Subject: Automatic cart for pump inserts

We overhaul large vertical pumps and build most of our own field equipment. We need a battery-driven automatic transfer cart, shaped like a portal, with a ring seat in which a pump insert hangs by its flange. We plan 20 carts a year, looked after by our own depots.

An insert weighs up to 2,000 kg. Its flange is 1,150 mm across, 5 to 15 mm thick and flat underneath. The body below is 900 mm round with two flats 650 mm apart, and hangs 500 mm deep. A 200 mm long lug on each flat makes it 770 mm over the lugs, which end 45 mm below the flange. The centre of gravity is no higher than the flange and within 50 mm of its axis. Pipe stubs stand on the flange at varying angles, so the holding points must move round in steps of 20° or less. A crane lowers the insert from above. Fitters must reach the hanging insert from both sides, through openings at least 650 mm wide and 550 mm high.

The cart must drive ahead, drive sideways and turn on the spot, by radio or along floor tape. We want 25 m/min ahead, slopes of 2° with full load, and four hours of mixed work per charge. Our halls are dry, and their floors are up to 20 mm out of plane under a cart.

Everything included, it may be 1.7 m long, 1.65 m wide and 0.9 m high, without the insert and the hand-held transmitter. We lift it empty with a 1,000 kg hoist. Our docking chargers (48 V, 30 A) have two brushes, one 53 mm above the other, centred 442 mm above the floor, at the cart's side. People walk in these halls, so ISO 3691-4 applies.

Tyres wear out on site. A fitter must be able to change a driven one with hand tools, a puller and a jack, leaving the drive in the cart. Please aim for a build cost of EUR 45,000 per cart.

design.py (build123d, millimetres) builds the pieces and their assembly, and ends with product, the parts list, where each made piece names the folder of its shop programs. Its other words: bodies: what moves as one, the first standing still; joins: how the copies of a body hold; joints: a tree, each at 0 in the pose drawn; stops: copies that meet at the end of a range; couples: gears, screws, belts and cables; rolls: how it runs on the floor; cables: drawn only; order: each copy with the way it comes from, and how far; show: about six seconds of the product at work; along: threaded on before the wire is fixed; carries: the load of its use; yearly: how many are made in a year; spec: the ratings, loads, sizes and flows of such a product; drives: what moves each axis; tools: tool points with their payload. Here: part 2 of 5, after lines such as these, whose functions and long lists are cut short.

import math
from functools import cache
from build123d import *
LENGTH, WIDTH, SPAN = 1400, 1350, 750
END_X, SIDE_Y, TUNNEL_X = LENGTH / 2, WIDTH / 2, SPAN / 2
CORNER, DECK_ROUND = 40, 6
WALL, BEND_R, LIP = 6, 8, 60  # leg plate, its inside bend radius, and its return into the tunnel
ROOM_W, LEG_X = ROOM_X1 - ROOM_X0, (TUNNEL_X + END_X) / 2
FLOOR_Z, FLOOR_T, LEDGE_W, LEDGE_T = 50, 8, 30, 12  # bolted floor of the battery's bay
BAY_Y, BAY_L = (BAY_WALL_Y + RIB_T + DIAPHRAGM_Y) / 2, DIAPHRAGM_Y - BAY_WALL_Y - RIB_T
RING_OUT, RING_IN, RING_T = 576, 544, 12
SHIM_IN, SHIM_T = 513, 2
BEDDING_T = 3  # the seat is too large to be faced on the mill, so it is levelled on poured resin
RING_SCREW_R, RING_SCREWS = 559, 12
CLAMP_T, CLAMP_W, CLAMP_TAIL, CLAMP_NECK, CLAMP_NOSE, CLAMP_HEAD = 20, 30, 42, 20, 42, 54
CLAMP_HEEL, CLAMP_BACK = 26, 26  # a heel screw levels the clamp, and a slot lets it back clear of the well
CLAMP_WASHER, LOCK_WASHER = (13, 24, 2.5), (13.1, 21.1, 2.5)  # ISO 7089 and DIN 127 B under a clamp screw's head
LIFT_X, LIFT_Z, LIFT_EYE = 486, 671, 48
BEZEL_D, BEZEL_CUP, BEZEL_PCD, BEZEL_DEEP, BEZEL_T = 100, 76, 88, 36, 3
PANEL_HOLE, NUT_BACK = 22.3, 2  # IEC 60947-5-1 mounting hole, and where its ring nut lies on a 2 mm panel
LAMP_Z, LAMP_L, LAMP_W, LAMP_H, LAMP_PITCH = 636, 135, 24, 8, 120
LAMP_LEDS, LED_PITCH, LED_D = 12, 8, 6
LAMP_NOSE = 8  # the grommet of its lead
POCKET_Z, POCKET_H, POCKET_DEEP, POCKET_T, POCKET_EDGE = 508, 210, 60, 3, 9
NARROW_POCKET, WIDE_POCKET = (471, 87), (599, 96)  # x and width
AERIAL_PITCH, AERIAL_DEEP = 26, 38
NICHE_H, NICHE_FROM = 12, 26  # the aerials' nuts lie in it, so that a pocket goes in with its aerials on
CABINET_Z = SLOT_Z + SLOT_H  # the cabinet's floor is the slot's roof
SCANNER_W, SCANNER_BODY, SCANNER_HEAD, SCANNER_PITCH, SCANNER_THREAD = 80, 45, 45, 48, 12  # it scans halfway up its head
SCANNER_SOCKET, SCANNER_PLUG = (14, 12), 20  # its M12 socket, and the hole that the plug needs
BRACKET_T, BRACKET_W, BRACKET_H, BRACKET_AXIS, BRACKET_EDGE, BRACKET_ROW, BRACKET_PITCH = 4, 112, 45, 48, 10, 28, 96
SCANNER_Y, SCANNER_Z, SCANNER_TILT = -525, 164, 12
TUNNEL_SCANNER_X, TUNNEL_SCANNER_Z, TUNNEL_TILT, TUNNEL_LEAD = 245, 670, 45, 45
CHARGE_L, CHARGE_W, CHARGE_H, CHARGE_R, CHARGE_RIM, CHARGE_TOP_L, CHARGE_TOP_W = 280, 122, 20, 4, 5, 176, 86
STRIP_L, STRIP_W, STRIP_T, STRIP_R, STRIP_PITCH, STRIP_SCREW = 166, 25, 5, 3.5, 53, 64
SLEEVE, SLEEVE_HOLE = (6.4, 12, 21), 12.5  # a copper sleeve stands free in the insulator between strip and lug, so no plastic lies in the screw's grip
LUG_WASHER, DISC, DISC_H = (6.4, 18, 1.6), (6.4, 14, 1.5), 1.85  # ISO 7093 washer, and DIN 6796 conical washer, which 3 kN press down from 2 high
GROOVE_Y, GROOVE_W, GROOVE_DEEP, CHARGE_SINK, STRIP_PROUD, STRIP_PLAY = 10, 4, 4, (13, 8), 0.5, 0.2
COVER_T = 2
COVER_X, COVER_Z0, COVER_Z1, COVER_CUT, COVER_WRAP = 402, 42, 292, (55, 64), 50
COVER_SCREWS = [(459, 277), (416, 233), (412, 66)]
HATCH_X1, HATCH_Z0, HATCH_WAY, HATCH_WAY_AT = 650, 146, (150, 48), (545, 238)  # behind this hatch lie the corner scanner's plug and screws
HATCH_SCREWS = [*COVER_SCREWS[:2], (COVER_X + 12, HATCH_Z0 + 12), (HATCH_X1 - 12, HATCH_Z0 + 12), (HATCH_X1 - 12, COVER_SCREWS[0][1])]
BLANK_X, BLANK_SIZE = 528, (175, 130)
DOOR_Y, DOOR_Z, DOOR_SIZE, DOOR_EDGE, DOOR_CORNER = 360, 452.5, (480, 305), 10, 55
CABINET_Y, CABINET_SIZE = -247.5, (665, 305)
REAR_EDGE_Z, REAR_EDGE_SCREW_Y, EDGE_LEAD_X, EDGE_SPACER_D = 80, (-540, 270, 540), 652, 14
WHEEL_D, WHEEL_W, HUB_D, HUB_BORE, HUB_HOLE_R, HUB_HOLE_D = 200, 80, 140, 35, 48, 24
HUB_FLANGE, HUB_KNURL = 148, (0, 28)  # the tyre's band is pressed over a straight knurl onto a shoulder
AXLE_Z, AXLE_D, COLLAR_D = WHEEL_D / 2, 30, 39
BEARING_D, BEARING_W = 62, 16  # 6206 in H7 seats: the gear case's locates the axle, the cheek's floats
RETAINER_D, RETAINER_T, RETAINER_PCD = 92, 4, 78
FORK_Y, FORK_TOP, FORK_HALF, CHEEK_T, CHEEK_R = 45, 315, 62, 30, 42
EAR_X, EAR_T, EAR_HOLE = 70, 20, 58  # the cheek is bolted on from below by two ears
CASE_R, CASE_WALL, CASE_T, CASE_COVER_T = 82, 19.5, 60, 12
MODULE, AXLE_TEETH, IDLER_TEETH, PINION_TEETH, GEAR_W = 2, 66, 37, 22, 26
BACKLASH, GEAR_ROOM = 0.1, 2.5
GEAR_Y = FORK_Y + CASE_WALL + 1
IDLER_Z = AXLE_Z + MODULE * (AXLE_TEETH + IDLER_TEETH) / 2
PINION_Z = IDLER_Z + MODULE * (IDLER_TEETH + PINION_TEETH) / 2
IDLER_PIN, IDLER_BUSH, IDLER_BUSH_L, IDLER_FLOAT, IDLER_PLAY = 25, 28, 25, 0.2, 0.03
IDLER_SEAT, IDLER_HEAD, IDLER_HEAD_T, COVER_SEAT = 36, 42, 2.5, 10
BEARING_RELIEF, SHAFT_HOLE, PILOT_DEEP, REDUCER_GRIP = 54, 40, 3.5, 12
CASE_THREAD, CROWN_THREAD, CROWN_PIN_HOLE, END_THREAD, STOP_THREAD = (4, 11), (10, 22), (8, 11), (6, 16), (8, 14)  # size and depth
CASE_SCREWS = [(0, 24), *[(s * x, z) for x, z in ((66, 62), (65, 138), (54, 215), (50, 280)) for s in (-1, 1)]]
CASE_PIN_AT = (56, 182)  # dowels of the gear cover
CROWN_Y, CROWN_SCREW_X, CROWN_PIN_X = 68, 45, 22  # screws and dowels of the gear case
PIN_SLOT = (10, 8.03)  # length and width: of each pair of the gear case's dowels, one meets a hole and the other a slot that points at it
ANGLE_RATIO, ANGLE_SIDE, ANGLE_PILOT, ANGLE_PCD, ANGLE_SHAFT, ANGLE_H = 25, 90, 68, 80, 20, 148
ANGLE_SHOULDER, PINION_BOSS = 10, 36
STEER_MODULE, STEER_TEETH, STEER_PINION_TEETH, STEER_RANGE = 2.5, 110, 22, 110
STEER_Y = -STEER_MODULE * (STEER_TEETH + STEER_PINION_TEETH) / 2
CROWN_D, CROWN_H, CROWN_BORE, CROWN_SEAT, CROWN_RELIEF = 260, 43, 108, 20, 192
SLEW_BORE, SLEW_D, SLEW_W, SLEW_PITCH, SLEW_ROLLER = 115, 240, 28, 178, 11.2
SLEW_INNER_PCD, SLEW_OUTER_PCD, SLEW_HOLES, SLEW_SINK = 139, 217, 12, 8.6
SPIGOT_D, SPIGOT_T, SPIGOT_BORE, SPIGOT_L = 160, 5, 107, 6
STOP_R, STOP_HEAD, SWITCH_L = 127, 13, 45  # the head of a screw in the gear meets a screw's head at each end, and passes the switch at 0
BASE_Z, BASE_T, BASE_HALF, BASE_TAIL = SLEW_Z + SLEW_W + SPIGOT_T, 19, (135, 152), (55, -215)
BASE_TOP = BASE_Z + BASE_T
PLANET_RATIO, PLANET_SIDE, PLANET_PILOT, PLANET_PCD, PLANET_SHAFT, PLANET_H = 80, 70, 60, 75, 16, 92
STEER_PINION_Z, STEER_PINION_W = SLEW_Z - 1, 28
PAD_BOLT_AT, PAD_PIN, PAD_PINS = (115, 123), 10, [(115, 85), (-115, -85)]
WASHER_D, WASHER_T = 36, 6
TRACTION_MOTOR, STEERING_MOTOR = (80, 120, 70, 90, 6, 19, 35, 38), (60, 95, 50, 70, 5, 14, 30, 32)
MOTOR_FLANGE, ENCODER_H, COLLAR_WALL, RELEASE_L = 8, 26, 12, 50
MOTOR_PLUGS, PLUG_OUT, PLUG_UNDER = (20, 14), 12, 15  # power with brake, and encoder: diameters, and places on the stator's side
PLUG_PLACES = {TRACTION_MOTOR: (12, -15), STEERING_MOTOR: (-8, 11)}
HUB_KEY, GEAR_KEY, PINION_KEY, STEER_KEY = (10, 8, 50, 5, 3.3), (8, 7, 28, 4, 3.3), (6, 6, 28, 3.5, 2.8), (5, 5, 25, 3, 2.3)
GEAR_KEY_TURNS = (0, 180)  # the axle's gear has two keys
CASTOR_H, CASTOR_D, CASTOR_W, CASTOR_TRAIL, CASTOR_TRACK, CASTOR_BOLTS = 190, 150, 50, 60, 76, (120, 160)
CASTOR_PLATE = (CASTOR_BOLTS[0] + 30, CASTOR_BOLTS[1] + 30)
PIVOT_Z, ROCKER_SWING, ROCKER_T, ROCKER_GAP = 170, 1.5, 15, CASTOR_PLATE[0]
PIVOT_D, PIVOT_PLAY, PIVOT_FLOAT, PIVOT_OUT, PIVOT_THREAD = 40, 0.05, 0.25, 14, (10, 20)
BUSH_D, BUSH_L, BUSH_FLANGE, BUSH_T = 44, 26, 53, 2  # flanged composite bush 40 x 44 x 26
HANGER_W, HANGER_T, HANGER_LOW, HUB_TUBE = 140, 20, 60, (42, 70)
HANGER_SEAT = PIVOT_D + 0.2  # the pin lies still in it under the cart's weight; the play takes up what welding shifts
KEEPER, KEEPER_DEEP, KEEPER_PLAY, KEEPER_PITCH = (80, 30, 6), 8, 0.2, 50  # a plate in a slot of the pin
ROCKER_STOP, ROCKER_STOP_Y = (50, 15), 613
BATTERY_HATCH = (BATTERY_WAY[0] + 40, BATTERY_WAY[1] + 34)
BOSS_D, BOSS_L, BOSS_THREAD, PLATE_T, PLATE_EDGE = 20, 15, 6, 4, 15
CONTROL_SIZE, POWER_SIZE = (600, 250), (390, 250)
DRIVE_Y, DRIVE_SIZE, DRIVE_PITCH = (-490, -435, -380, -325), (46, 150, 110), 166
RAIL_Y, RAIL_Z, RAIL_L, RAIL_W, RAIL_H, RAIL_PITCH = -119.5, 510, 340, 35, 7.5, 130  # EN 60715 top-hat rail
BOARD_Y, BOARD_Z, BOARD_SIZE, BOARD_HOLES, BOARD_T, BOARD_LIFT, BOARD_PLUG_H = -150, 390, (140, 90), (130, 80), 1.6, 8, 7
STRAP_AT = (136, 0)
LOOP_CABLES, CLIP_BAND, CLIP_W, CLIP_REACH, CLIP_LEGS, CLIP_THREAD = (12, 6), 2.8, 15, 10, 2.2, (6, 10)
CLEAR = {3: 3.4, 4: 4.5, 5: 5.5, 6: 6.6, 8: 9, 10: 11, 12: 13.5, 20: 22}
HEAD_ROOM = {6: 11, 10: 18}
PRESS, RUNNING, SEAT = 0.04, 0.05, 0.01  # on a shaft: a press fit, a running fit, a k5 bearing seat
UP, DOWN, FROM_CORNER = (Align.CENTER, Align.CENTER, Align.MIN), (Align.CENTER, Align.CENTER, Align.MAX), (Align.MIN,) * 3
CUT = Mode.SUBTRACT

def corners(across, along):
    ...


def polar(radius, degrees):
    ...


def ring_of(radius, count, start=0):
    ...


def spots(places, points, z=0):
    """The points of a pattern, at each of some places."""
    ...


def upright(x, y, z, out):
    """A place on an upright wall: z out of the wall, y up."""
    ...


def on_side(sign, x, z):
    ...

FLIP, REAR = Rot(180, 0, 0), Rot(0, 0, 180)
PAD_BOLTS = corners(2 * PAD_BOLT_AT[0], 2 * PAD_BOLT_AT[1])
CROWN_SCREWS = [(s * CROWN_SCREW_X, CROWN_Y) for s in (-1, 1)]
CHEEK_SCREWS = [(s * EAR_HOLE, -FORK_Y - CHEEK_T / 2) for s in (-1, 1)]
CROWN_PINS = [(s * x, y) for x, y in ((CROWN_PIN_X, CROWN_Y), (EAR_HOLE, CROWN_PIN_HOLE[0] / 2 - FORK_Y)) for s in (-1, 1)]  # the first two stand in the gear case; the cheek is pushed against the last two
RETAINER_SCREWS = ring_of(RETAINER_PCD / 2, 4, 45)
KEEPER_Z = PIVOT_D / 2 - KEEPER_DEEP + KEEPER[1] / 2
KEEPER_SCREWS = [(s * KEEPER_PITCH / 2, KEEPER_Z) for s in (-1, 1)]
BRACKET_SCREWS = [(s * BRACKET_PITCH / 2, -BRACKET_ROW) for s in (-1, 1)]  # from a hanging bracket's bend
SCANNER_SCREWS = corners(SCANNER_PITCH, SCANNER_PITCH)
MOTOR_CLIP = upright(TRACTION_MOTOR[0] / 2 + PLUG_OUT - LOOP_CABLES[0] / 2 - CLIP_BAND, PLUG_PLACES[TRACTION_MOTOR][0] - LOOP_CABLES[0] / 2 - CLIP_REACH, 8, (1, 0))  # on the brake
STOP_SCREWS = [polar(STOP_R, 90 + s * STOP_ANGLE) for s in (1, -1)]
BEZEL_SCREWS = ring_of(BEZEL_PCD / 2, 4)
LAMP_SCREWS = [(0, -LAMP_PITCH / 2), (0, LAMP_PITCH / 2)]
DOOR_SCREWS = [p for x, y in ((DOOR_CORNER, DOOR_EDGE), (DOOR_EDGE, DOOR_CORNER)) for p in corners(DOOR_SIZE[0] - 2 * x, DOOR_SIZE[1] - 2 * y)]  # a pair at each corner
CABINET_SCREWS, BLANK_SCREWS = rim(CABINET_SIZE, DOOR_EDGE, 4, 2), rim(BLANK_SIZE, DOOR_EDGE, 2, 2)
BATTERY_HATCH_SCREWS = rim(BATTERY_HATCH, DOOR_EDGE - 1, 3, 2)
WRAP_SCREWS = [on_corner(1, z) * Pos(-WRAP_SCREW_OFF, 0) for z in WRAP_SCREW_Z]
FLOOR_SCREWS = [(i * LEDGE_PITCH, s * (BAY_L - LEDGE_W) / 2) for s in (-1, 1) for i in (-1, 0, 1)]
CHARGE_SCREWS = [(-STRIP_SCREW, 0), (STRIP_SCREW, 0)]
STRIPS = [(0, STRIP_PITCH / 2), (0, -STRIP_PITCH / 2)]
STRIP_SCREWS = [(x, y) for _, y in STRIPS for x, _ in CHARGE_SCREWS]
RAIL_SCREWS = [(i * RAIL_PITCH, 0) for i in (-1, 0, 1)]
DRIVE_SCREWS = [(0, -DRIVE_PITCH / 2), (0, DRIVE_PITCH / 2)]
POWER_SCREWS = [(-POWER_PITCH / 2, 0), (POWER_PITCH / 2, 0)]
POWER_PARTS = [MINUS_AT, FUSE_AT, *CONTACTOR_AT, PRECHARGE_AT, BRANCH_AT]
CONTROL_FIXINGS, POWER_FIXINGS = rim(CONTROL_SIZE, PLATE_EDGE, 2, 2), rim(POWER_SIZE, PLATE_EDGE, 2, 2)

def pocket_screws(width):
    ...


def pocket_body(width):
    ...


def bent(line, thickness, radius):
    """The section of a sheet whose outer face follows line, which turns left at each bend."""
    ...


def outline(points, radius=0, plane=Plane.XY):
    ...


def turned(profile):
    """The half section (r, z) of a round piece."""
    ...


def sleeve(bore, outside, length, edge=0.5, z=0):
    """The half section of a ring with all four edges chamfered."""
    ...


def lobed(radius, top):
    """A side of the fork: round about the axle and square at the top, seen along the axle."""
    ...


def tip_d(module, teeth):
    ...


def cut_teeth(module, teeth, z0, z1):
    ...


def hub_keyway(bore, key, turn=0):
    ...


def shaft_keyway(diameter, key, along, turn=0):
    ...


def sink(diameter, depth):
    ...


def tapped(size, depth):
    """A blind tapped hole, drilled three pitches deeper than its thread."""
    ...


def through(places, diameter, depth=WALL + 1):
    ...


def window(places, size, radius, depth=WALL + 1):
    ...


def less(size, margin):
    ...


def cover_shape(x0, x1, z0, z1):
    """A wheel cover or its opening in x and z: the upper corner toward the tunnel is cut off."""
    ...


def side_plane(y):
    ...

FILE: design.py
def make_pivot_hanger():
    """It is welded flat on a wall, up to the cabinet's floor. A mandrel holds the two seats in line while the leg is welded; shim rings make up their gap."""
    with BuildPart() as hanger:
        with Locations((0, -HANGER_LOW)):
            Box(HANGER_W, CABINET_Z - PIVOT_Z + HANGER_LOW, HANGER_T, align=(Align.CENTER, Align.MIN, Align.MIN))
        fillet(hanger.edges().filter_by(Axis.Z).group_by(Axis.Y)[0], 40)
        Hole(HANGER_SEAT / 2, HANGER_T)
        through(KEEPER_SCREWS, 8, HANGER_T)
    return hanger.part


PIVOT_R, PIVOT_IN = (PIVOT_D - PIVOT_PLAY) / 2, 1 - WALL - ROOM_W
PIVOT_PROFILE = [(0, PIVOT_IN), (PIVOT_R - 1, PIVOT_IN), (PIVOT_R, PIVOT_IN + 2), (PIVOT_R, PIVOT_OUT - 1), (PIVOT_R - 1, PIVOT_OUT), (0, PIVOT_OUT)]


def make_pivot_pin():
    """z = 0 lies in the front end's face. The thread takes a puller."""
    with BuildPart() as pin:
        revolve(turned(PIVOT_PROFILE), Axis.Z)
        with Locations((0, PIVOT_D / 2 - KEEPER_DEEP, -KEEPER_PLAY)):
            Box(PIVOT_D, PIVOT_D, KEEPER[2] + 2 * KEEPER_PLAY, align=(Align.CENTER, Align.MIN, Align.MIN), mode=CUT)
        with Locations((0, 0, PIVOT_OUT)):
            tapped(*PIVOT_THREAD)
    return pin.part


def make_pin_keeper():
    with BuildPart() as keeper:
        with BuildSketch():
            with Locations((0, KEEPER_Z)):
                RectangleRounded(*KEEPER[:2], 4)
        extrude(amount=KEEPER[2])
        through(KEEPER_SCREWS, CLEAR[8])
    return keeper.part


def make_rocker_stop():
    with BuildPart() as bar:
        Box(ROOM_W, *ROCKER_STOP, align=(Align.CENTER, Align.MIN, Align.MAX))
    return bar.part


# ================================================================ ring seat
def ring_layer(thickness):
    with BuildPart() as layer:
        Cylinder(RING_OUT, thickness, align=UP)
        Hole(SHIM_IN, thickness)
        through(ring_of(RING_SCREW_R, RING_SCREWS), CLEAR[8])
    return layer.part


def make_ring_bedding():
    """It is poured under the shim while a flat master ring holds that level, and so takes up the frame's weld distortion."""
    return ring_layer(BEDDING_T)


def make_ring_shim():
    return ring_layer(SHIM_T)


def make_seat_ring():
    with BuildPart() as ring:
        Cylinder(RING_OUT, RING_T, align=DOWN)
        Hole(RING_IN, RING_T)
        with Locations(*ring_of(RING_SCREW_R, RING_SCREWS)):
            CounterSinkHole(CLEAR[8] / 2, 1.12 * 8, counter_sink_angle=90)
    return ring.part


def clamp_plan():
    with BuildSketch() as plan:
        with Locations(((CLAMP_TAIL - CLAMP_NOSE) / 2, 0)):
            Rectangle(CLAMP_TAIL + CLAMP_NOSE, CLAMP_W)
        with Locations((-(CLAMP_NOSE + CLAMP_NECK) / 2, 0)):
            Rectangle(CLAMP_NOSE - CLAMP_NECK, CLAMP_HEAD)
        fillet([v for v in plan.vertices() if abs(v.X + CLAMP_NECK) < 1 and abs(v.Y) < CLAMP_W / 2 + 1], 7)
        fillet([v for v in plan.vertices() if abs(v.X) > CLAMP_NOSE - 1 or abs(v.Y) > CLAMP_HEAD / 2 - 1], 2)
    return plan.sketch


def make_clamp():
    """A strap as in DIN 6314: its head lies on the load's flange, and the heel screw stands on the pad and holds it level."""
    with BuildPart() as clamp:
        with BuildSketch():
            add(clamp_plan())
            with Locations((-CLAMP_BACK / 2, 0)):
                SlotOverall(CLAMP_BACK + 12, CLEAR[12], mode=CUT)
        extrude(amount=CLAMP_T)
        through([(CLAMP_HEEL, 0)], 12, CLAMP_T)
    return clamp.part


# ================================================================ covers and made fittings
def wheel_cover_line():
    """The outer face of the wheel cover, from its end on the chamfer to the tunnel."""
    knee = (END_X - CORNER + COVER_T * math.tan(math.pi / 8), SIDE_Y + COVER_T)
    way = polar(COVER_WRAP, -45)
    return [(knee[0] + way[0], knee[1] + way[1]), knee, (COVER_X, knee[1])]


def make_wheel_cover():
    with BuildPart() as cover:  # it lies on the wall
        extrude(bent(wheel_cover_line(), COVER_T, COVER_T), COVER_Z1, dir=(0, 0, 1))
        extrude(outline(cover_shape(COVER_X, LENGTH, COVER_Z0, COVER_Z1), 3, side_plane(SIDE_Y)), 2 * CORNER, both=True, mode=Mode.INTERSECT)
        through([*[on_side(1, *p) for p in COVER_SCREWS], *WRAP_SCREWS], CLEAR[5], COVER_T + 1)
    return cover.part


def make_castor_hatch():
    with BuildPart() as hatch:
        extrude(outline(cover_shape(COVER_X, HATCH_X1, HATCH_Z0, COVER_Z1), 3), COVER_T, dir=(0, 0, 1))
        through(HATCH_SCREWS, CLEAR[5])
    return hatch.part


def flat_cover(size, screws):
    with BuildPart() as cover:
        with BuildSketch():
            RectangleRounded(*size, 5)
        extrude(amount=COVER_T)
        through(screws, CLEAR[5])
    return cover.part


def make_blanking_plate():
    return flat_cover(BLANK_SIZE, BLANK_SCREWS)


def make_service_door():
    return flat_cover(DOOR_SIZE, DOOR_SCREWS)


def make_cabinet_door():
    return flat_cover(CABINET_SIZE, CABINET_SCREWS)


def make_battery_hatch():
    return flat_cover(BATTERY_HATCH, BATTERY_HATCH_SCREWS)


def make_edge_spacer():
    """As thick as the battery's hatch, on which the middle of the rear edge's rail lies."""
    return tube(CLEAR[5], EDGE_SPACER_D, COVER_T)


def bracket_line(tilt):
    return [(0, BRACKET_H), (0, 0), polar(BRACKET_AXIS + SCANNER_PITCH / 2 + BRACKET_EDGE, -tilt)]


def bracket_seat(tilt):
    """Where a scanner stands on its bracket."""
    return Rot(0, 0, -tilt) * Pos(BRACKET_AXIS, BRACKET_T) * Rot(-90, 0, 0)


def make_bracket(tilt):
    """x = 0 lies on the wall, and the foot dips by tilt."""
    seat, tip, root = bracket_seat(tilt), SCANNER_PITCH / 2 + BRACKET_EDGE, 3 * BRACKET_T - BRACKET_AXIS
    with BuildPart() as bracket:
        extrude(bent(bracket_line(tilt), BRACKET_T, BRACKET_T), BRACKET_W / 2, both=True)
        with BuildSketch(Plane(seat)):  # the foot tapers to its end
            Polygon((root, BRACKET_W / 2), (tip, tip), (tip, BRACKET_W / 2), align=None)
            mirror(about=Plane.XZ)
        extrude(amount=-BRACKET_T, mode=CUT)
        through([seat], SCANNER_PLUG, BRACKET_T)
        through(spots([seat], SCANNER_SCREWS), CLEAR[5], BRACKET_T)
        through([Pos(0, -y, x) * Rot(0, 90, 0) for x, y in BRACKET_SCREWS], CLEAR[6], BRACKET_T)
    return bracket.part


def make_scanner_bracket():
    return make_bracket(SCANNER_TILT)


def make_tunnel_bracket():
    return make_bracket(TUNNEL_TILT)


def make_bay_floor():
    with BuildPart() as floor:
        with BuildSketch():
            RectangleRounded(ROOM_W - 4, BAY_L - 4, 8)
        extrude(amount=FLOOR_T)
        through(FLOOR_SCREWS, CLEAR[8], FLOOR_T)
        through([STRAP_AT], 6, FLOOR_T)
    return floor.part


BEZEL_PROFILE = [(PANEL_HOLE / 2, -BEZEL_DEEP), (BEZEL_CUP / 2 - 1, -BEZEL_DEEP), (BEZEL_CUP / 2, 1 - BEZEL_DEEP), (BEZEL_CUP / 2, 0),
                 (BEZEL_D / 2, 0), (BEZEL_D / 2, BEZEL_T - 0.5), (BEZEL_D / 2 - 0.5, BEZEL_T), (BEZEL_CUP / 2 - BEZEL_T + 1, BEZEL_T),
                 (BEZEL_CUP / 2 - BEZEL_T, BEZEL_T - 1), (BEZEL_CUP / 2 - BEZEL_T, BEZEL_T - BEZEL_DEEP), (PANEL_HOLE / 2, BEZEL_T - BEZEL_DEEP)]


def make_bezel():
    with BuildPart() as bezel:
        revolve(turned(BEZEL_PROFILE), Axis.Z)
        through(BEZEL_SCREWS, CLEAR[4], BEZEL_T)
    return bezel.part


def aerial_seats(width):
    return [Pos(s * AERIAL_PITCH / 2, NICHE_H + POCKET_T - pocket_body(width)[1] / 2, -AERIAL_DEEP) * Rot(-90, 0, 0) for s in (-1, 1)]


def make_aerial_pocket(width):
    with BuildPart() as pocket:
        with BuildSketch():
            RectangleRounded(width, POCKET_H, 7)
        extrude(amount=POCKET_T)
        with BuildSketch():
            RectangleRounded(*pocket_body(width), 8)
        extrude(amount=-POCKET_DEEP)
        with BuildSketch(Plane.XY.offset(POCKET_T)):
            RectangleRounded(*less(pocket_body(width), POCKET_T), 8 - POCKET_T)
        extrude(amount=-POCKET_DEEP, mode=CUT)
        step = NICHE_H - pocket_body(width)[1] / 2
        with BuildSketch(Plane.XY.offset(POCKET_T - NICHE_FROM)):
            RectangleRounded(*pocket_body(width), 8)
            with Locations((0, step + POCKET_T)):
                Rectangle(width, POCKET_H, align=(Align.CENTER, Align.MIN), mode=CUT)
        extrude(amount=NICHE_FROM - POCKET_T - POCKET_DEEP)
        with Locations((0, step, -NICHE_FROM)):
            Box(width, NICHE_H, POCKET_DEEP, align=(Align.CENTER, Align.MAX, Align.MAX), mode=CUT)
        through(pocket_screws(width), CLEAR[5], POCKET_T)
        through(aerial_seats(width), 8.5, POCKET_T + 1)
    return pocket.part


def make_narrow_aerial_pocket():
    return make_aerial_pocket(NARROW_POCKET[1])


def make_wide_aerial_pocket():
    return make_aerial_pocket(WIDE_POCKET[1])


def make_charging_insulator():
    """Ramps on all four sides lead the charger's brushes onto the strips."""
    with BuildPart() as plate:
        Box(CHARGE_L, CHARGE_W, CHARGE_RIM, align=UP)
        with BuildSketch(Plane.XY.offset(CHARGE_RIM)):
            Rectangle(CHARGE_L, CHARGE_W)
        with BuildSketch(Plane.XY.offset(CHARGE_H)):
            Rectangle(CHARGE_TOP_L, CHARGE_TOP_W)
        loft(ruled=True)
        with BuildSketch():
            RectangleRounded(CHARGE_L, CHARGE_W, CHARGE_R)
        extrude(amount=CHARGE_H, mode=Mode.INTERSECT)
        window(spots([Pos(0, 0, CHARGE_H)], STRIPS), less((STRIP_L, STRIP_W), -STRIP_PLAY), STRIP_R, STRIP_T - STRIP_PROUD)
        with Locations((0, GROOVE_Y, CHARGE_H), (0, -GROOVE_Y, CHARGE_H)):  # creepage grooves between the poles
            Box(CHARGE_L, GROOVE_W, 2 * GROOVE_DEEP, mode=CUT)
        through(STRIPS, SLEEVE_HOLE, CHARGE_H)
        through(STRIP_SCREWS, CLEAR[5], CHARGE_H)
        with Locations(*spots([Pos(0, 0, CHARGE_H)], CHARGE_SCREWS)):
            CounterBoreHole(CLEAR[6] / 2, CHARGE_SINK[0] / 2, CHARGE_SINK[1])
    return plate.part


def make_charging_strip():
    with BuildPart() as strip:
        with BuildSketch():
            RectangleRounded(STRIP_L, STRIP_W, STRIP_R)
        extrude(amount=-STRIP_T)
        CounterSinkHole(CLEAR[6] / 2, 1.12 * 6, counter_sink_angle=90)
        with Locations(*CHARGE_SCREWS):
            CounterSinkHole(CLEAR[5] / 2, 1.12 * 5, counter_sink_angle=90)
    return strip.part


SLEEVE_PROFILE = [(SLEEVE[0] / 2, 0), (SLEEVE[1] / 2, 0), (SLEEVE[1] / 2, SLEEVE[2]), (SLEEVE[0] / 2, SLEEVE[2])]


def make_terminal_sleeve():
    """Its two faces carry the charging current from the strip to the lug."""
    with BuildPart() as terminal:
        revolve(turned(SLEEVE_PROFILE), Axis.Z)
    return terminal.part


def mounting_plate(size, fixings):
    with BuildPart() as plate:
        with BuildSketch():
            RectangleRounded(*size, 5)
        extrude(amount=-PLATE_T)
        through(fixings, CLEAR[6])
    return plate.part


def make_control_plate():
    at = lambda y, z: Pos(y - CABINET_Y, z - DOOR_Z)
    with BuildPart() as plate:
        add(mounting_plate(CONTROL_SIZE, CONTROL_FIXINGS))
        through([*spots([at(y, DOOR_Z) for y in DRIVE_Y], DRIVE_SCREWS), *spots([at(RAIL_Y, RAIL_Z)], RAIL_SCREWS)], 4)
        through(spots([at(BOARD_Y, BOARD_Z)], corners(*BOARD_HOLES)), 4.2)
    return plate.part

def make_power_plate():
    with BuildPart() as plate:
        add(mounting_plate(POWER_SIZE, POWER_FIXINGS))
        through(spots([Pos(y + DOOR_Y, z - DOOR_Z) for y, z in POWER_PARTS], POWER_SCREWS), 4)
    return plate.part


def make_interface_board():
    with BuildPart() as board:
        Box(*BOARD_SIZE, BOARD_T, align=UP)
        through(corners(*BOARD_HOLES), 3.2)
    return board.part


# ================================================================ made pieces of a steer-drive unit
HUB_PROFILE = [(HUB_BORE / 2 + 0.5, -WHEEL_W / 2), (HUB_D / 2 - 1, -WHEEL_W / 2), (HUB_D / 2 + PRESS, 1 - WHEEL_W / 2),
               (HUB_D / 2 + PRESS, WHEEL_W / 2), (HUB_FLANGE / 2, WHEEL_W / 2), (HUB_FLANGE / 2, FORK_Y - 3.5), (HUB_FLANGE / 2 - 0.5, FORK_Y - 3),
               (HUB_BORE / 2 + 0.5, FORK_Y - 3), (HUB_BORE / 2, FORK_Y - 3.5), (HUB_BORE / 2, 0.5 - WHEEL_W / 2)]
AXLE_END, GEAR_KEY_Y = GEAR_Y + GEAR_W - 0.5, FORK_Y + BEARING_W + 0.3 + GEAR_KEY[2] / 2
AXLE_START = 0.5 - FORK_Y - BEARING_W
AXLE_PROFILE = [(0, AXLE_START), (AXLE_D / 2 - 1, AXLE_START), ((AXLE_D + SEAT) / 2, AXLE_START + 1), ((AXLE_D + SEAT) / 2, 3.5 - FORK_Y),
                (HUB_BORE / 2 - 1, 3.5 - FORK_Y), (HUB_BORE / 2 - 0.01, 4.5 - FORK_Y), (HUB_BORE / 2 - 0.01, WHEEL_W / 2), (COLLAR_D / 2, WHEEL_W / 2),
                (COLLAR_D / 2, FORK_Y), ((AXLE_D + SEAT) / 2, FORK_Y), ((AXLE_D + SEAT) / 2, FORK_Y + BEARING_W - 1), (AXLE_D / 2 - 0.01, FORK_Y + BEARING_W),
                (AXLE_D / 2 - 0.01, AXLE_END - 1), (AXLE_D / 2 - 1, AXLE_END), (0, AXLE_END)]


def make_wheel_hub():
    with BuildPart() as hub:
        revolve(turned(HUB_PROFILE), Axis.Z)
        hub_keyway(HUB_BORE, HUB_KEY)
        through(ring_of(HUB_HOLE_R, 6, 30), HUB_HOLE_D, FORK_Y)
    return hub.part


def make_axle():
    """With the cheek off, a puller in the hub's holes draws wheel, spacer and the outer bearing's inner ring off this axle together."""
    with BuildPart() as axle:
        revolve(turned(AXLE_PROFILE), Axis.Z)
        shaft_keyway(HUB_BORE, HUB_KEY, 0)
        for turn in GEAR_KEY_TURNS:
            shaft_keyway(AXLE_D, GEAR_KEY, GEAR_KEY_Y, turn)
        with Locations((0, 0, AXLE_END), Pos(0, 0, AXLE_START) * FLIP):
            tapped(*END_THREAD)
    return axle.part


def gear_blank(module, teeth, bore, width, boss=(0, 0)):
    """The half section of a gear from z = 0 to width, with a boss (diameter, length) below it."""
    a, tip, foot = bore / 2, tip_d(module, teeth) / 2, -boss[1]
    below = [(boss[0] / 2, foot), (boss[0] / 2, 0)] if foot else []
    return [(a + 0.5, foot), *below, (tip - 0.5, 0), (tip, 0.5), (tip, width - 0.5), (tip - 0.5, width), (a + 0.5, width), (a, width - 0.5), (a, foot + 0.5)]


def spur_gear(module, teeth, bore, width, boss=(0, 0), key=None, turns=(0,)):
    with BuildPart() as gear:
        revolve(turned(gear_blank(module, teeth, bore, width, boss)), Axis.Z)
        cut_teeth(module, teeth, 0, width)
        for turn in turns if key else ():
            hub_keyway(bore, key, turn)
    return gear.part


AXLE_GEAR = dict(module=MODULE, teeth=AXLE_TEETH, bore=AXLE_D, width=GEAR_W, boss=(COLLAR_D, GEAR_Y - FORK_Y - BEARING_W), key=GEAR_KEY, turns=GEAR_KEY_TURNS)
IDLER = dict(module=MODULE, teeth=IDLER_TEETH, bore=IDLER_BUSH, width=GEAR_W)  # H7: its wrapped bush closes to size in it
TRACTION_PINION = dict(module=MODULE, teeth=PINION_TEETH, bore=ANGLE_SHAFT, width=GEAR_W, boss=(PINION_BOSS, GEAR_Y - FORK_Y - ANGLE_SHOULDER), key=PINION_KEY)
STEERING_PINION = dict(module=STEER_MODULE, teeth=STEER_PINION_TEETH, bore=PLANET_SHAFT, width=STEER_PINION_W, key=STEER_KEY)


def make_axle_gear():
    return spur_gear(**AXLE_GEAR)


def make_idler():
    return spur_gear(**IDLER)


def make_traction_pinion():
    return spur_gear(**TRACTION_PINION)


def make_steering_pinion():
    return spur_gear(**STEERING_PINION)


PIN_SHOULDER, PIN_COLLAR, PIN_END = GEAR_Y - FORK_Y - IDLER_FLOAT, GEAR_Y - FORK_Y + GEAR_W + IDLER_FLOAT, CASE_T + COVER_SEAT - 0.5
PIN_SEAT, PIN_JOURNAL = IDLER_SEAT + PRESS, IDLER_PIN - IDLER_PLAY
PIN_PROFILE = [(0, 0.3), (IDLER_HEAD / 2 - 0.5, 0.3), (IDLER_HEAD / 2, 0.8), (IDLER_HEAD / 2, IDLER_HEAD_T), (PIN_SEAT / 2, IDLER_HEAD_T), (PIN_SEAT / 2, PIN_SHOULDER - 0.5),
               (PIN_SEAT / 2 - 0.5, PIN_SHOULDER), (PIN_JOURNAL / 2, PIN_SHOULDER), (PIN_JOURNAL / 2, PIN_END - 0.5), (PIN_JOURNAL / 2 - 0.5, PIN_END), (0, PIN_END)]


def make_idler_pin():
    """It is pressed into the gear case from the wheel's side, and the reducer's flange covers its head. The gear cover carries its other end."""
    with BuildPart() as pin:
        revolve(turned(PIN_PROFILE), Axis.Z)
    return pin.part


IDLER_SPACER_PROFILE = sleeve(IDLER_PIN + 0.1, IDLER_SEAT, CASE_T - PIN_COLLAR)


def make_idler_spacer():
    with BuildPart() as spacer:
        revolve(turned(IDLER_SPACER_PROFILE), Axis.Z)
    return spacer.part


FORK_H = FORK_TOP - AXLE_Z
REDUCER_SCREWS = [(x, PINION_Z - AXLE_Z + y) for x, y in ring_of(ANGLE_PCD / 2, 4, 45)]
CASE_COVER_SCREWS = [(x, z - AXLE_Z) for x, z in CASE_SCREWS]
CASE_PINS = [(s * CASE_PIN_AT[0], CASE_PIN_AT[1] - AXLE_Z) for s in (-1, 1)]
GEAR_ROOMS = [((0, z - AXLE_Z), tip_d(MODULE, teeth) / 2 + GEAR_ROOM) for z, teeth in ((AXLE_Z, AXLE_TEETH), (IDLER_Z, IDLER_TEETH), (PINION_Z, PINION_TEETH))]


def crown_holes(depth):
    """Screw holes and dowel holes in the top of the gear case."""
    top = lambda x: Pos(x, FORK_H, depth) * Rot(-90, 0, 0)
    with Locations(top(-CROWN_SCREW_X), top(CROWN_SCREW_X)):
        tapped(*CROWN_THREAD)
    with Locations(top(-CROWN_PIN_X), top(CROWN_PIN_X)):
        sink(*CROWN_PIN_HOLE)


def pin_slot(at, size=PIN_SLOT, angle=0):
    with BuildSketch() as slot:
        with Locations(at):
            SlotOverall(*size, rotation=angle)
    return slot.sketch


def make_gear_case():
    """z = 0 faces the wheel; y is up from the axle."""
    plan = lobed(CASE_R, FORK_H)
    with BuildPart() as case:
        extrude(plan, CASE_T, dir=(0, 0, 1))
        with BuildSketch(Plane.XY.offset(CASE_WALL)):
            for at, radius in GEAR_ROOMS:
                with Locations(at):
                    Circle(radius)
        extrude(amount=CASE_T, mode=CUT)
        Cylinder(BEARING_D / 2, BEARING_W, align=UP, mode=CUT)
        Hole(BEARING_RELIEF / 2, CASE_T)
        through([GEAR_ROOMS[1][0]], IDLER_SEAT, CASE_T)
        through([GEAR_ROOMS[1][0]], IDLER_HEAD + 1, IDLER_HEAD_T)
        through([GEAR_ROOMS[2][0]], SHAFT_HOLE, CASE_T)
        through([GEAR_ROOMS[2][0]], ANGLE_PILOT, PILOT_DEEP)
        with Locations(*spots([Pos(0, 0, CASE_T)], REDUCER_SCREWS)):
            CounterBoreHole(CLEAR[6] / 2, HEAD_ROOM[6] / 2, CASE_T - REDUCER_GRIP)
        with Locations(*spots([Pos(0, 0, CASE_T)], CASE_COVER_SCREWS), *spots([FLIP], RETAINER_SCREWS)):
            tapped(*CASE_THREAD)
        with Locations(*spots([Pos(0, 0, CASE_T)], CASE_PINS)):
            sink(*CROWN_PIN_HOLE)
        crown_holes(CROWN_Y - FORK_Y)
    return case.part


def make_gear_cover():
    """It shuts in the gears' grease, on a film of liquid gasket. The dowel in its hole passes the idler pin's load to the case, and the one in its slot keeps it from turning."""
    with BuildPart() as cover:
        extrude(lobed(CASE_R, FORK_H - 1), CASE_COVER_T, dir=(0, 0, 1))
        through(CASE_COVER_SCREWS, CLEAR[4], CASE_COVER_T)
        through(CASE_PINS[:1], CROWN_PIN_HOLE[0], CASE_COVER_T)
        extrude(pin_slot(CASE_PINS[1]), CASE_COVER_T, dir=(0, 0, 1), mode=CUT)
        through([GEAR_ROOMS[1][0]], IDLER_PIN, COVER_SEAT)
    return cover.part


def make_bearing_retainer():
    with BuildPart() as ring:
        Cylinder(RETAINER_D / 2, RETAINER_T, align=DOWN)
        Hole(BEARING_RELIEF / 2, RETAINER_T)
        with Locations(*RETAINER_SCREWS):
            CounterSinkHole(CLEAR[4] / 2, 1.12 * 4, counter_sink_angle=90)
    return ring.part


def cheek_plan():
    half = [(CHEEK_R, 0), (CHEEK_R, FORK_H - EAR_T), (EAR_X, FORK_H - EAR_T), (EAR_X, FORK_H)]
    with BuildSketch() as plan:
        with BuildLine():
            Polyline(*half, *[(-x, y) for x, y in half[::-1]])
            ThreePointArc((-CHEEK_R, 0), (0, -CHEEK_R), half[0])
        make_face()
        fillet([v for v in plan.vertices() if v.Y > 1 and abs(v.X) < EAR_X - 1], 7)
    return plan.sketch


def make_fork_cheek():
    """z = 0 faces the wheel; y is up from the axle. It slides off its bearing toward the wheel cover."""
    with BuildPart() as cheek:
        extrude(cheek_plan(), CHEEK_T, dir=(0, 0, 1))
        Hole(BEARING_D / 2, CHEEK_T)
        through([Pos(x, FORK_H, CHEEK_T / 2) * Rot(90, 0, 0) for x, _ in CHEEK_SCREWS], CLEAR[10], EAR_T)
    return cheek.part


CROWN_TIP, CROWN_FLOOR = tip_d(STEER_MODULE, STEER_TEETH) / 2, CROWN_SEAT - 2
CROWN_PROFILE = [(CROWN_BORE / 2, 0), (CROWN_D / 2 - 1, 0), (CROWN_D / 2, 1), (CROWN_D / 2, CROWN_SEAT), (CROWN_TIP - 0.5, CROWN_SEAT),
                 (CROWN_TIP, CROWN_SEAT + 0.5), (CROWN_TIP, CROWN_H - 0.5), (CROWN_TIP - 0.5, CROWN_H), (SLEW_D / 2 + 1, CROWN_H), (SLEW_D / 2, CROWN_H - 1),
                 (SLEW_D / 2, CROWN_SEAT), (CROWN_RELIEF / 2, CROWN_SEAT), (CROWN_RELIEF / 2, CROWN_FLOOR), (CROWN_BORE / 2, CROWN_FLOOR)]
CROWN_SINK = 10.5


def make_steering_gear():
    """The crown of the fork: it holds the slewing bearing's outer ring and carries the steering teeth."""
    with BuildPart() as gear:
        revolve(turned(CROWN_PROFILE), Axis.Z)
        through(ring_of(SLEW_OUTER_PCD / 2, SLEW_HOLES), 8, CROWN_SEAT)
        with Locations(*spots([Pos(0, 0, CROWN_FLOOR)], CROWN_SCREWS)):
            CounterBoreHole(CLEAR[10] / 2, HEAD_ROOM[10] / 2, CROWN_SINK, CROWN_FLOOR)
        through(CHEEK_SCREWS, 10, CROWN_SEAT)
        through(CROWN_PINS[1:], CROWN_PIN_HOLE[0], CROWN_SEAT)
        extrude(pin_slot(CROWN_PINS[0]), CROWN_SEAT, dir=(0, 0, 1), mode=CUT)
        with Locations((0, -STOP_R, CROWN_H)):
            tapped(*STOP_THREAD)
        cut_teeth(STEER_MODULE, STEER_TEETH, CROWN_SEAT, CROWN_H)
    return gear.part


SPIGOT_R, SPIGOT_TOP_R = SLEW_BORE / 2 - 0.01, SLEW_BORE / 2 - 0.06  # in the bearing's ground bore, and in the drive plate's milled one
SPIGOT_PROFILE = [(SPIGOT_BORE / 2, -SPIGOT_L), (SPIGOT_R - 0.5, -SPIGOT_L), (SPIGOT_R, 0.5 - SPIGOT_L), (SPIGOT_R, 0), (SPIGOT_D / 2, 0), (SPIGOT_D / 2, SPIGOT_T),
                  (SPIGOT_TOP_R, SPIGOT_T), (SPIGOT_TOP_R, SPIGOT_T + SPIGOT_L - 0.5), (SPIGOT_TOP_R - 0.5, SPIGOT_T + SPIGOT_L), (SPIGOT_BORE / 2, SPIGOT_T + SPIGOT_L)]


def make_slew_spigot():
    with BuildPart() as spigot:
        revolve(turned(SPIGOT_PROFILE), Axis.Z)
        through(ring_of(SLEW_INNER_PCD / 2, SLEW_HOLES), CLEAR[8], SPIGOT_T)
    return spigot.part


def make_drive_plate():
    (x, y), (tail_x, tail_y) = BASE_HALF, BASE_TAIL
    half = [(tail_x, tail_y), (tail_x + 10, -y), (x, -y), (x, y)]
    with BuildPart() as plate:
        extrude(outline([*half, *[(-a, b) for a, b in half[::-1]]], 20), BASE_T, dir=(0, 0, 1))
        through([(0, 0)], SLEW_BORE, BASE_T)
        through(ring_of(SLEW_INNER_PCD / 2, SLEW_HOLES), CLEAR[8], BASE_T)
        through(PAD_BOLTS, CLEAR[12], BASE_T)
        through(PAD_PINS, PAD_PIN, BASE_T)
        through([(0, STEER_Y)], PLANET_PILOT, BASE_T)
        through(spots([Pos(0, STEER_Y)], ring_of(PLANET_PCD / 2, 4, 45)), 5, BASE_T)
        through(STOP_SCREWS, 8, BASE_T)
        through([(0, STOP_R)], 12, BASE_T)
    return plate.part


def tube(bore, outside, length):
    with BuildPart() as ring:
        Cylinder(outside / 2, length, align=UP)
        Hole(bore / 2, length)
    return ring.part


def make_end_washer():
    return tube(CLEAR[6], WASHER_D, WASHER_T)


SPACER_PROFILE = sleeve(AXLE_D + 0.2, COLLAR_D + 1, 3, 0.3)


def make_axle_spacer():
    with BuildPart() as spacer:
        revolve(turned(SPACER_PROFILE), Axis.Z)
    return spacer.part


# ================================================================ standard parts
def shank(size, length, top=0):
    edge = min(0.12 * size, 0.6)
    return [(size / 2, top), (size / 2, edge - length), (size / 2 - edge, -length), (0, -length)]


def screw(profile, key, top, deep):
    with BuildPart() as part:
        revolve(turned(profile), Axis.Z)
        with BuildSketch(Plane.XY.offset(top)):
            RegularPolygon(key / 2, 6, major_radius=False)
        extrude(amount=-deep, mode=CUT)
    return part.part


@cache
def make_cap_screw(size, length):
    """ISO 4762."""
    head, key = {4: (7, 3), 5: (8.5, 4), 6: (10, 5), 8: (13, 6), 10: (16, 8), 12: (18, 10)}[size]
    return screw([(0, size), (0.44 * head, size), (head / 2, 0.9 * size), (head / 2, 0), *shank(size, length)], key, size, 0.55 * size)


@cache
def make_button_screw(size, length):
    """ISO 7380."""
    head, key = {3: (5.7, 2), 4: (7.6, 2.5), 5: (9.5, 3), 6: (10.5, 4)}[size]
    high = 0.55 * size
    dome = [(0, high), (0.24 * head, high), (0.36 * head, 0.72 * high), (0.45 * head, 0.4 * high), (head / 2, 0.15 * high), (head / 2, 0)]
    return screw([*dome, *shank(size, length)], key, high, 0.6 * high)


@cache
def make_countersunk_screw(size, length):
    """ISO 10642."""
    return screw([(0, 0), (1.12 * size, 0), *shank(size, length, -0.62 * size)], {4: 2.5, 5: 3, 6: 4, 8: 5}[size], 0, 0.44 * size)


def make_set_screw(size, length):
    """ISO 4026."""
    return screw([(0, 0), *shank(size, length)], size / 2, 0, 0.65 * size)


@cache
def make_nut(bore, flats, height):
    with BuildPart() as nut:
        with BuildSketch():
            RegularPolygon(flats / 2, 6, major_radius=False)
            Circle(bore / 2, mode=CUT)
        extrude(amount=height)
    return nut.part


@cache
def make_dowel(diameter, length):
    with BuildPart() as pin:
        Cylinder(diameter / 2, length, align=UP)
        chamfer(pin.edges().filter_by(GeomType.CIRCLE), min(0.1 * diameter, 1))
    return pin.part


@cache
def make_key(key):
    with BuildPart() as part:
        with BuildSketch():
            SlotOverall(key[2], key[0])
        extrude(amount=key[1])
        chamfer(part.edges().filter_by(Axis.Z, reverse=True), 0.3)
    return part.part


def make_lock_washer():
    """DIN 127 B, pressed flat under the screw's head."""
    return tube(*LOCK_WASHER)  # its split is drawn shut


def make_conical_washer():
    """DIN 6796, as the nut presses it."""
    bore, outside, thickness = DISC
    with BuildPart() as washer:
        revolve(turned([(outside / 2, 0), (outside / 2, thickness), (bore / 2, DISC_H), (bore / 2, DISC_H - thickness)]), Axis.Z)
    return washer.part


def make_cable_gland():
    with BuildPart() as gland:
        revolve(turned([(3, -8), (6, -8), (6, 5.5), (8.35, 5.5), (8.35, 17), (6, 22), (3, 22)]), Axis.Z)
        add(make_nut(6, 15, 3.5))
    return gland.part


def make_idler_bush():
    with BuildPart() as bush:
        revolve(turned(sleeve(IDLER_PIN, IDLER_BUSH, IDLER_BUSH_L, 0.3)), Axis.Z)
    return bush.part


def make_pivot_bush():
    """The flange lies on z = 0."""
    with BuildPart() as bush:
        revolve(turned(sleeve(PIVOT_D, BUSH_D, BUSH_L, 0.4, BUSH_T - BUSH_L)), Axis.Z)
        Cylinder(BUSH_FLANGE / 2, BUSH_T, align=UP)
        with Locations((0, 0, BUSH_T)):
            CounterSinkHole(PIVOT_D / 2, PIVOT_D / 2 + 1, BUSH_L, 90)
    return bush.part


def make_bearing_inner_ring():
    with BuildPart() as ring:
        Cylinder(20, BEARING_W, align=UP)
        with Locations((0, 0, BEARING_W / 2)):  # the row of balls
            Cylinder(24, 8)
        Hole(AXLE_D / 2, BEARING_W)
    return ring.part


def make_bearing_outer_ring():
    with BuildPart() as ring:
        revolve(turned(sleeve(52, BEARING_D, BEARING_W, 0.8)), Axis.Z)
        with Locations((0, 0, BEARING_W / 2)):
            Cylinder(26.5, BEARING_W - 1.6)  # seals
            Cylinder(24.03, 8.06, mode=CUT)
        Hole(20.03, BEARING_W)
    return ring.part


def make_slew_outer_ring():
    p, h, c = SLEW_PITCH / 2 + 0.25, 0.707 * SLEW_ROLLER, SLEW_W / 2
    with BuildPart() as ring:
        revolve(turned([(p, 0), (SLEW_D / 2, 0), (SLEW_D / 2, SLEW_W), (p, SLEW_W), (p, c + h), (p + h, c), (p, c - h)]), Axis.Z)
        chamfer(ring.edges().filter_by(GeomType.CIRCLE).group_by(SortBy.RADIUS)[-1], 1.4)
        with Locations(*spots([Pos(0, 0, SLEW_W)], ring_of(SLEW_OUTER_PCD / 2, SLEW_HOLES))):
            CounterBoreHole(4.5, 7, SLEW_SINK)
    return ring.part


def make_slew_inner_ring():
    p, h, c = SLEW_PITCH / 2, 0.707 * SLEW_ROLLER, SLEW_W / 2
    with BuildPart() as ring:  # the row of crossed rollers is one ridge on this ring
        revolve(turned([(SLEW_BORE / 2, 0), (p - 0.25, 0), (p - 0.25, c - h), (p, c - h), (p + h, c), (p, c + h), (p - 0.25, c + h), (p - 0.25, SLEW_W), (SLEW_BORE / 2, SLEW_W)]), Axis.Z)
        chamfer(ring.edges().filter_by(GeomType.CIRCLE).group_by(SortBy.RADIUS)[0], 1.4)
        through(ring_of(SLEW_INNER_PCD / 2, SLEW_HOLES), 8, SLEW_W)
    return ring.part


def make_tyre():
    with BuildPart() as tyre:
        Cylinder(WHEEL_D / 2, WHEEL_W)
        fillet(tyre.edges().filter_by(GeomType.CIRCLE), 6)
        Hole(HUB_D / 2 + 6, WHEEL_W)
    return tyre.part


def make_tyre_band():
    with BuildPart() as band:
        Cylinder(HUB_D / 2 + 6, WHEEL_W)
        Hole(HUB_D / 2, WHEEL_W)
    return band.part


# ================================================================ motors and reducers
def motor_section(side, diagonal, round_to=200):
    with BuildSketch() as section:
        Rectangle(side, side)
        Rectangle(diagonal, diagonal, rotation=45, mode=Mode.INTERSECT)
        Circle(round_to / 2, mode=Mode.INTERSECT)
    return section.sketch


def motor_plugs(motor):
    """The tops of a motor's two keyed plugs."""
    return [(motor[0] / 2 + PLUG_OUT, y, motor[1] - PLUG_UNDER) for y in PLUG_PLACES[motor]]


def make_motor_stator(motor):
    """The flange lies on z = 0 and the shaft points down."""
    side, length, pilot, circle, size, shaft, _, _ = motor
    with BuildPart() as stator:
        extrude(motor_section(side, 2 * side, circle + 2.4 * size), MOTOR_FLANGE)
        extrude(motor_section(side, circle - 2 * size), length)
        for top, diameter in zip(motor_plugs(motor), MOTOR_PLUGS):
            with Locations(top):
                Cylinder(diameter / 2, 40, align=DOWN)
                with Locations((0, 0, -40)):
                    Box(PLUG_OUT + 8, diameter - 4, 14, align=(Align.MAX, Align.CENTER, Align.MIN))
        Cylinder(pilot / 2 - 0.01, 3, align=DOWN)
        Hole(shaft / 2 + RUNNING / 2, length)
        with Locations((0, 0, 20)):
            Cylinder(0.28 * side + 0.5, length - 40, align=UP, mode=CUT)
        through(ring_of(circle / 2, 4, 45), CLEAR[size], MOTOR_FLANGE)
    return stator.part


def make_motor_rotor(motor):
    side, length, _, _, _, shaft, out, brake = motor
    with BuildPart() as rotor:
        with Locations((0, 0, -out)):
            Cylinder(shaft / 2, out + length + brake + 10, align=UP)
        chamfer(rotor.edges().group_by(Axis.Z)[0], 0.5)
        with Locations((0, 0, 20.05)):
            Cylinder(0.28 * side, length - 40.1, align=UP)  # magnets
    return rotor.part


def make_motor_brake(motor, release=False):
    side, _, _, circle, size, shaft, _, brake = motor
    with BuildPart() as housing:
        extrude(motor_section(side - 2, circle - 2 * size - 2), brake)
        Hole(shaft / 2 + 0.5, brake)
        if release:  # the lever that lifts the brake by hand
            with Locations((0, -side / 2 - 5, brake / 2)):
                Box(16, 16, 14)
                Cylinder(4, RELEASE_L, align=UP)
                with Locations((0, 0, RELEASE_L)):
                    Sphere(8)
            with Locations(MOTOR_CLIP):  # the boss for the cables' clips
                Cylinder(7, 8, align=DOWN)
                sink(*CLIP_THREAD)
    return housing.part


def make_motor_encoder(motor):
    with BuildPart() as cap:
        Cylinder(0.44 * motor[0], ENCODER_H, align=UP)
        fillet(cap.edges().group_by(Axis.Z)[-1], 2)
        Hole(motor[5] / 2 + 0.5, 12)
    return cap.part


def motor_adapter(motor, top, turn=0):
    """The input end of a reducer: the pilot and the tapped holes that its motor takes."""
    side, _, pilot, circle, size = motor[:5]
    extrude(Pos(0, 0, top - 20) * Rot(0, 0, turn) * motor_section(side, 2 * side, circle + 2.4 * size), 20, dir=(0, 0, 1))
    with Locations((0, 0, top)):
        sink(pilot, 3.5)
        with Locations(*ring_of(circle / 2, 4, 45 + turn)):
            sink(size, 16)


def collar_screw(motor, top):
    """The seat of the screw across the slit of a reducer's input collar."""
    return upright(motor[5] / 2 + 5, 4, top - 12, (0, 1))


def make_reducer_input(motor, low, top):
    """The sun shaft with the slit collar that grips the motor's shaft."""
    shaft, out = motor[5:7]
    with BuildPart() as sun:
        with Locations((0, 0, top - 5)):
            Cylinder(shaft / 2 + COLLAR_WALL, out + 5, align=DOWN)
            Cylinder(8, top - 5 - low, align=DOWN)
            sink(shaft, out - 4)
            Box(2 * shaft, 1.5, 20, align=(Align.MIN, Align.CENTER, Align.MAX), mode=CUT)
        with Locations(collar_screw(motor, top)):
            Cylinder(4.5, 30, align=UP, mode=CUT)
            sink(CLEAR[5], 4)
            sink(5, 30)
    return sun.part


def input_room(motor, low, top, turn=0):
    with Locations((0, 0, top)):
        sink(motor[5] + 2 * COLLAR_WALL + RUNNING, motor[6] + 10.05)
        sink(16 + RUNNING, top - low)
    with Locations(Rot(0, 0, turn) * collar_screw(motor, top)):  # the key's way to the collar screw
        Cylinder(5, motor[0], align=UP, mode=CUT)


def make_angle_reducer():
    """The origin is where input and output cross; the output points to +y."""
    face = upright(0, FORK_Y, 0, (0, 1))
    with BuildPart() as housing:
        with Locations((0, 1, 0)):
            Box(ANGLE_SIDE, 2 * FORK_Y - 2, ANGLE_SIDE)
        chamfer(housing.edges().filter_by(Axis.Y), 6)
        with Locations((0, 0, ANGLE_SIDE / 2)):
            Cylinder(ANGLE_SIDE / 2 - 2, ANGLE_H - ANGLE_SIDE / 2 - 20, align=UP)
        motor_adapter(TRACTION_MOTOR, ANGLE_H)
        input_room(TRACTION_MOTOR, 0, ANGLE_H)
        with Locations(face):
            Cylinder(ANGLE_PILOT / 2 - 0.01, 3, align=UP)
            Hole((ANGLE_SHAFT + 6 + RUNNING) / 2, 75)
            with Locations((0, 0, -12)):
                sink(56, 12.1)  # crown wheel
            with Locations(*ring_of(ANGLE_PCD / 2, 4, 45)):
                sink(6, 15)
    return housing.part


def output_shaft(diameter, inside, shoulder, end, wheel, key):
    """A reducer's output along z: carrier, shoulder, keyed end and its tapped centre."""
    with BuildPart() as shaft:
        with Locations((0, 0, inside)):
            Cylinder(diameter / 2 - 0.01, end - inside, align=UP)
            chamfer(shaft.edges().group_by(Axis.Z)[-1], 0.5)
            Cylinder(diameter / 2 + 3, shoulder - inside, align=UP)
        with Locations((0, 0, -12.05)):
            Cylinder(wheel / 2, 12, align=DOWN)
        shaft_keyway(diameter, key, (shoulder + end) / 2)
        with Locations((0, 0, end)):
            sink(6, 16)
    return shaft.part


ANGLE_OUT = (ANGLE_SHOULDER, AXLE_END - FORK_Y)
PLANET_OUT = (BASE_TOP - STEER_PINION_Z - STEER_PINION_W, BASE_TOP - STEER_PINION_Z - 0.5)


def make_angle_reducer_output():
    return output_shaft(ANGLE_SHAFT, -74, *ANGLE_OUT, 54, PINION_KEY)


def make_planet_reducer():
    """The flange lies on z = 0 and the output points down."""
    with BuildPart() as housing:
        extrude(motor_section(PLANET_SIDE, PLANET_PCD + 16), 8)
        Cylinder(32, PLANET_H - 20, align=UP)
        Cylinder(PLANET_PILOT / 2 - 0.01, BASE_T, align=DOWN)
        motor_adapter(STEERING_MOTOR, PLANET_H, 45)
        input_room(STEERING_MOTOR, 0, PLANET_H, 180)
        Hole((PLANET_SHAFT + 6 + RUNNING) / 2, 25)
        with Locations((0, 0, 24.1)):
            sink(50, 12.1)  # planet carrier
        through(ring_of(PLANET_PCD / 2, 4, 45), CLEAR[5], 8)
    return housing.part


def make_planet_reducer_output():
    with BuildPart() as carrier:
        add(output_shaft(PLANET_SHAFT, -24, *PLANET_OUT, 48, STEER_KEY))
        with Locations(Pos(0, 0, -24.05) * FLIP):  # the sun runs among the planets
            sink(16 + RUNNING, 9)
    return carrier.part


def make_home_switch():
    with BuildPart() as switch:
        Cylinder(6, SWITCH_L, align=UP)
    return switch.part


# ================================================================ castor
def make_castor_plate():
    """z = 0 is the floor."""
    with BuildPart() as plate:
        with BuildSketch(Plane.XY.offset(CASTOR_H)):
            RectangleRounded(*CASTOR_PLATE, 12)
        extrude(amount=-10)
        with Locations((0, 0, CASTOR_H - 10)):
            Cylinder(62, 10, align=DOWN)  # upper race
        with Locations((0, 0, CASTOR_H)):
            sink(50, 8)
            sink(36 + RUNNING, 20)
        through(corners(*CASTOR_BOLTS), CLEAR[12], CASTOR_H)
    return plate.part


def make_castor_fork():
    low, axle = CASTOR_H - 20.05, (-CASTOR_TRAIL, CASTOR_D / 2)
    with BuildPart() as fork:
        with Locations((0, 0, low)):
            Cylinder(62, 12, align=DOWN)  # lower race
            Cylinder(18, 18, align=UP)  # king pin
        with Locations((0, 0, CASTOR_H - 7.95)):
            Cylinder(24, 6, align=UP)
        with BuildSketch(Plane.XZ):
            Polygon((axle[0] - 24, axle[1]), (axle[0] + 21, axle[1] - 12), (55, low - 12), (-58, low - 12), align=None)
            with Locations(axle):
                Circle(25)
        extrude(amount=7.95, both=True)
        with Locations(Pos(axle[0], 0, axle[1]) * Rot(90, 0, 0)):
            Cylinder(10 - RUNNING / 2, CASTOR_TRACK + 60.1)
            with Locations((0, 0, CASTOR_TRACK / 2 + 31.05), (0, 0, -CASTOR_TRACK / 2 - 31.05)):
                Cylinder(15, 2)
    return fork.part


def make_castor_wheel():
    with BuildPart() as centre:
        Cylinder(CASTOR_D / 2 - 10, CASTOR_W)
        with Locations((0, 0, CASTOR_W / 2 + 3), (0, 0, -CASTOR_W / 2 - 3)):
            Cylinder(CASTOR_D / 2 - 16, CASTOR_W, mode=CUT)
        Cylinder(28.5, 60)
        Hole(10, 30)
    return centre.part


def make_castor_tread():
    with BuildPart() as tread:
        Cylinder(CASTOR_D / 2, CASTOR_W)
        fillet(tread.edges().filter_by(GeomType.CIRCLE), 3)
        Hole(CASTOR_D / 2 - 10, CASTOR_W)
    return tread.part


# ================================================================ bought fittings
def make_lifting_swivel():
    with BuildPart() as swivel:
        revolve(turned([(0, 30), (17, 30), (21, 26), (21, 20), (24, 20), (27.5, 16), (27.5, 0), *shank(20, 30)]), Axis.Z)
        with Locations(Pos(0, 0, LIFT_EYE) * Rot(0, 90, 0)):
            Torus(17, 8)
    return swivel.part


def make_lifting_link():
    with BuildPart() as link:
        with BuildSketch(mode=Mode.PRIVATE) as loop:
            with Locations((0, -41)):
                RectangleRounded(57, 82, 26)
        with BuildSketch(Plane.YZ):
            Circle(7.5)
        sweep(path=loop.wires()[0])
    return link.part


def make_stop_body():
    with BuildPart() as body:
        Cylinder(14.75, 11, align=UP)
        fillet(body.edges().group_by(Axis.Z)[-1], 1.2)
        Cylinder(11, 13, align=DOWN)
        with Locations((0, 0, 11)):
            sink(18.3, 6)
    return body.part


def make_stop_head():
    with BuildPart() as head:
        with Locations((0, 0, 20)):
            Cylinder(20, 19, align=UP)
        fillet(head.edges().group_by(Axis.Z)[-1], 9.5)
        fillet(head.edges().group_by(Axis.Z)[0], 1.5)
        with Locations((0, 0, 10.2)):
            Cylinder(9, 12, align=UP)
    return head.part


def make_stop_contacts():
    with BuildPart() as contacts:
        with Locations((0, 0, -13)):
            Box(29.5, 29.5, 6, align=DOWN)
        fillet(contacts.edges().filter_by(Axis.Z), 2)
        with Locations((-5, 0, -19), (5, 0, -19)):
            Box(9.7, 38, 28, align=DOWN)
    return contacts.part


def make_panel_nut():
    with BuildPart() as nut:
        with BuildSketch(Plane.XY.offset(-NUT_BACK)):
            Circle(14.5)
            Circle(11, mode=CUT)
            with PolarLocations(14.5, 12):
                Circle(1.45, mode=CUT)
        extrude(amount=-6)
    return nut.part


def panel_device(diameter, height):
    """The head and threaded barrel of a 22 mm panel device."""
    Cylinder(diameter / 2, height, align=UP)
    Cylinder(11, 16, align=DOWN)
    Cylinder(9.5, 30, align=DOWN)


def make_sounder():
    with BuildPart() as sounder:
        panel_device(44, 28)
        fillet(sounder.edges().group_by(Axis.Z)[-1], 4)
        with Locations((0, 0, 28)):
            Box(12, 7, 3, align=DOWN, mode=CUT)
    return sounder.part


def make_key_switch():
    with BuildPart() as switch:
        panel_device(30, 9)
        with Locations((0, 0, 9)):
            Box(2.5, 18, 26, align=UP)
    return switch.part


def make_enable_button():
    with BuildPart() as button:
        panel_device(29.5, 11)
        fillet(button.edges().group_by(Axis.Z)[-1], 2)
    return button.part

def make_corner_lamp():
    with BuildPart() as lamp:
        with BuildSketch():
            RectangleRounded(LAMP_W, LAMP_L, 6)
        extrude(amount=4)
        with BuildSketch():
            RectangleRounded(LAMP_W - 6, LAMP_PITCH - 14, 5)
        extrude(amount=LAMP_H)
        fillet(lamp.edges().group_by(Axis.Z)[-1], 3)
        with Locations((0, 0, LAMP_H)):  # a lens over each LED
            with GridLocations(0, LED_PITCH, 1, LAMP_LEDS):
                Cone(LED_D / 2, LED_D / 4, 1, align=UP)
        Cylinder(LAMP_NOSE / 2, LAMP_NOSE, align=DOWN)
        through(LAMP_SCREWS, CLEAR[4])
    return lamp.part


def make_aerial(height, lean):
    with BuildPart() as aerial:
        Cylinder(4, 12, align=DOWN)
        Cylinder(6.5, 22, align=UP)
        with Locations(Pos(0, 0, 18) * Rot(0, lean, 0)):
            Cone(4.5, 2.5, height, align=UP)
    return aerial.part
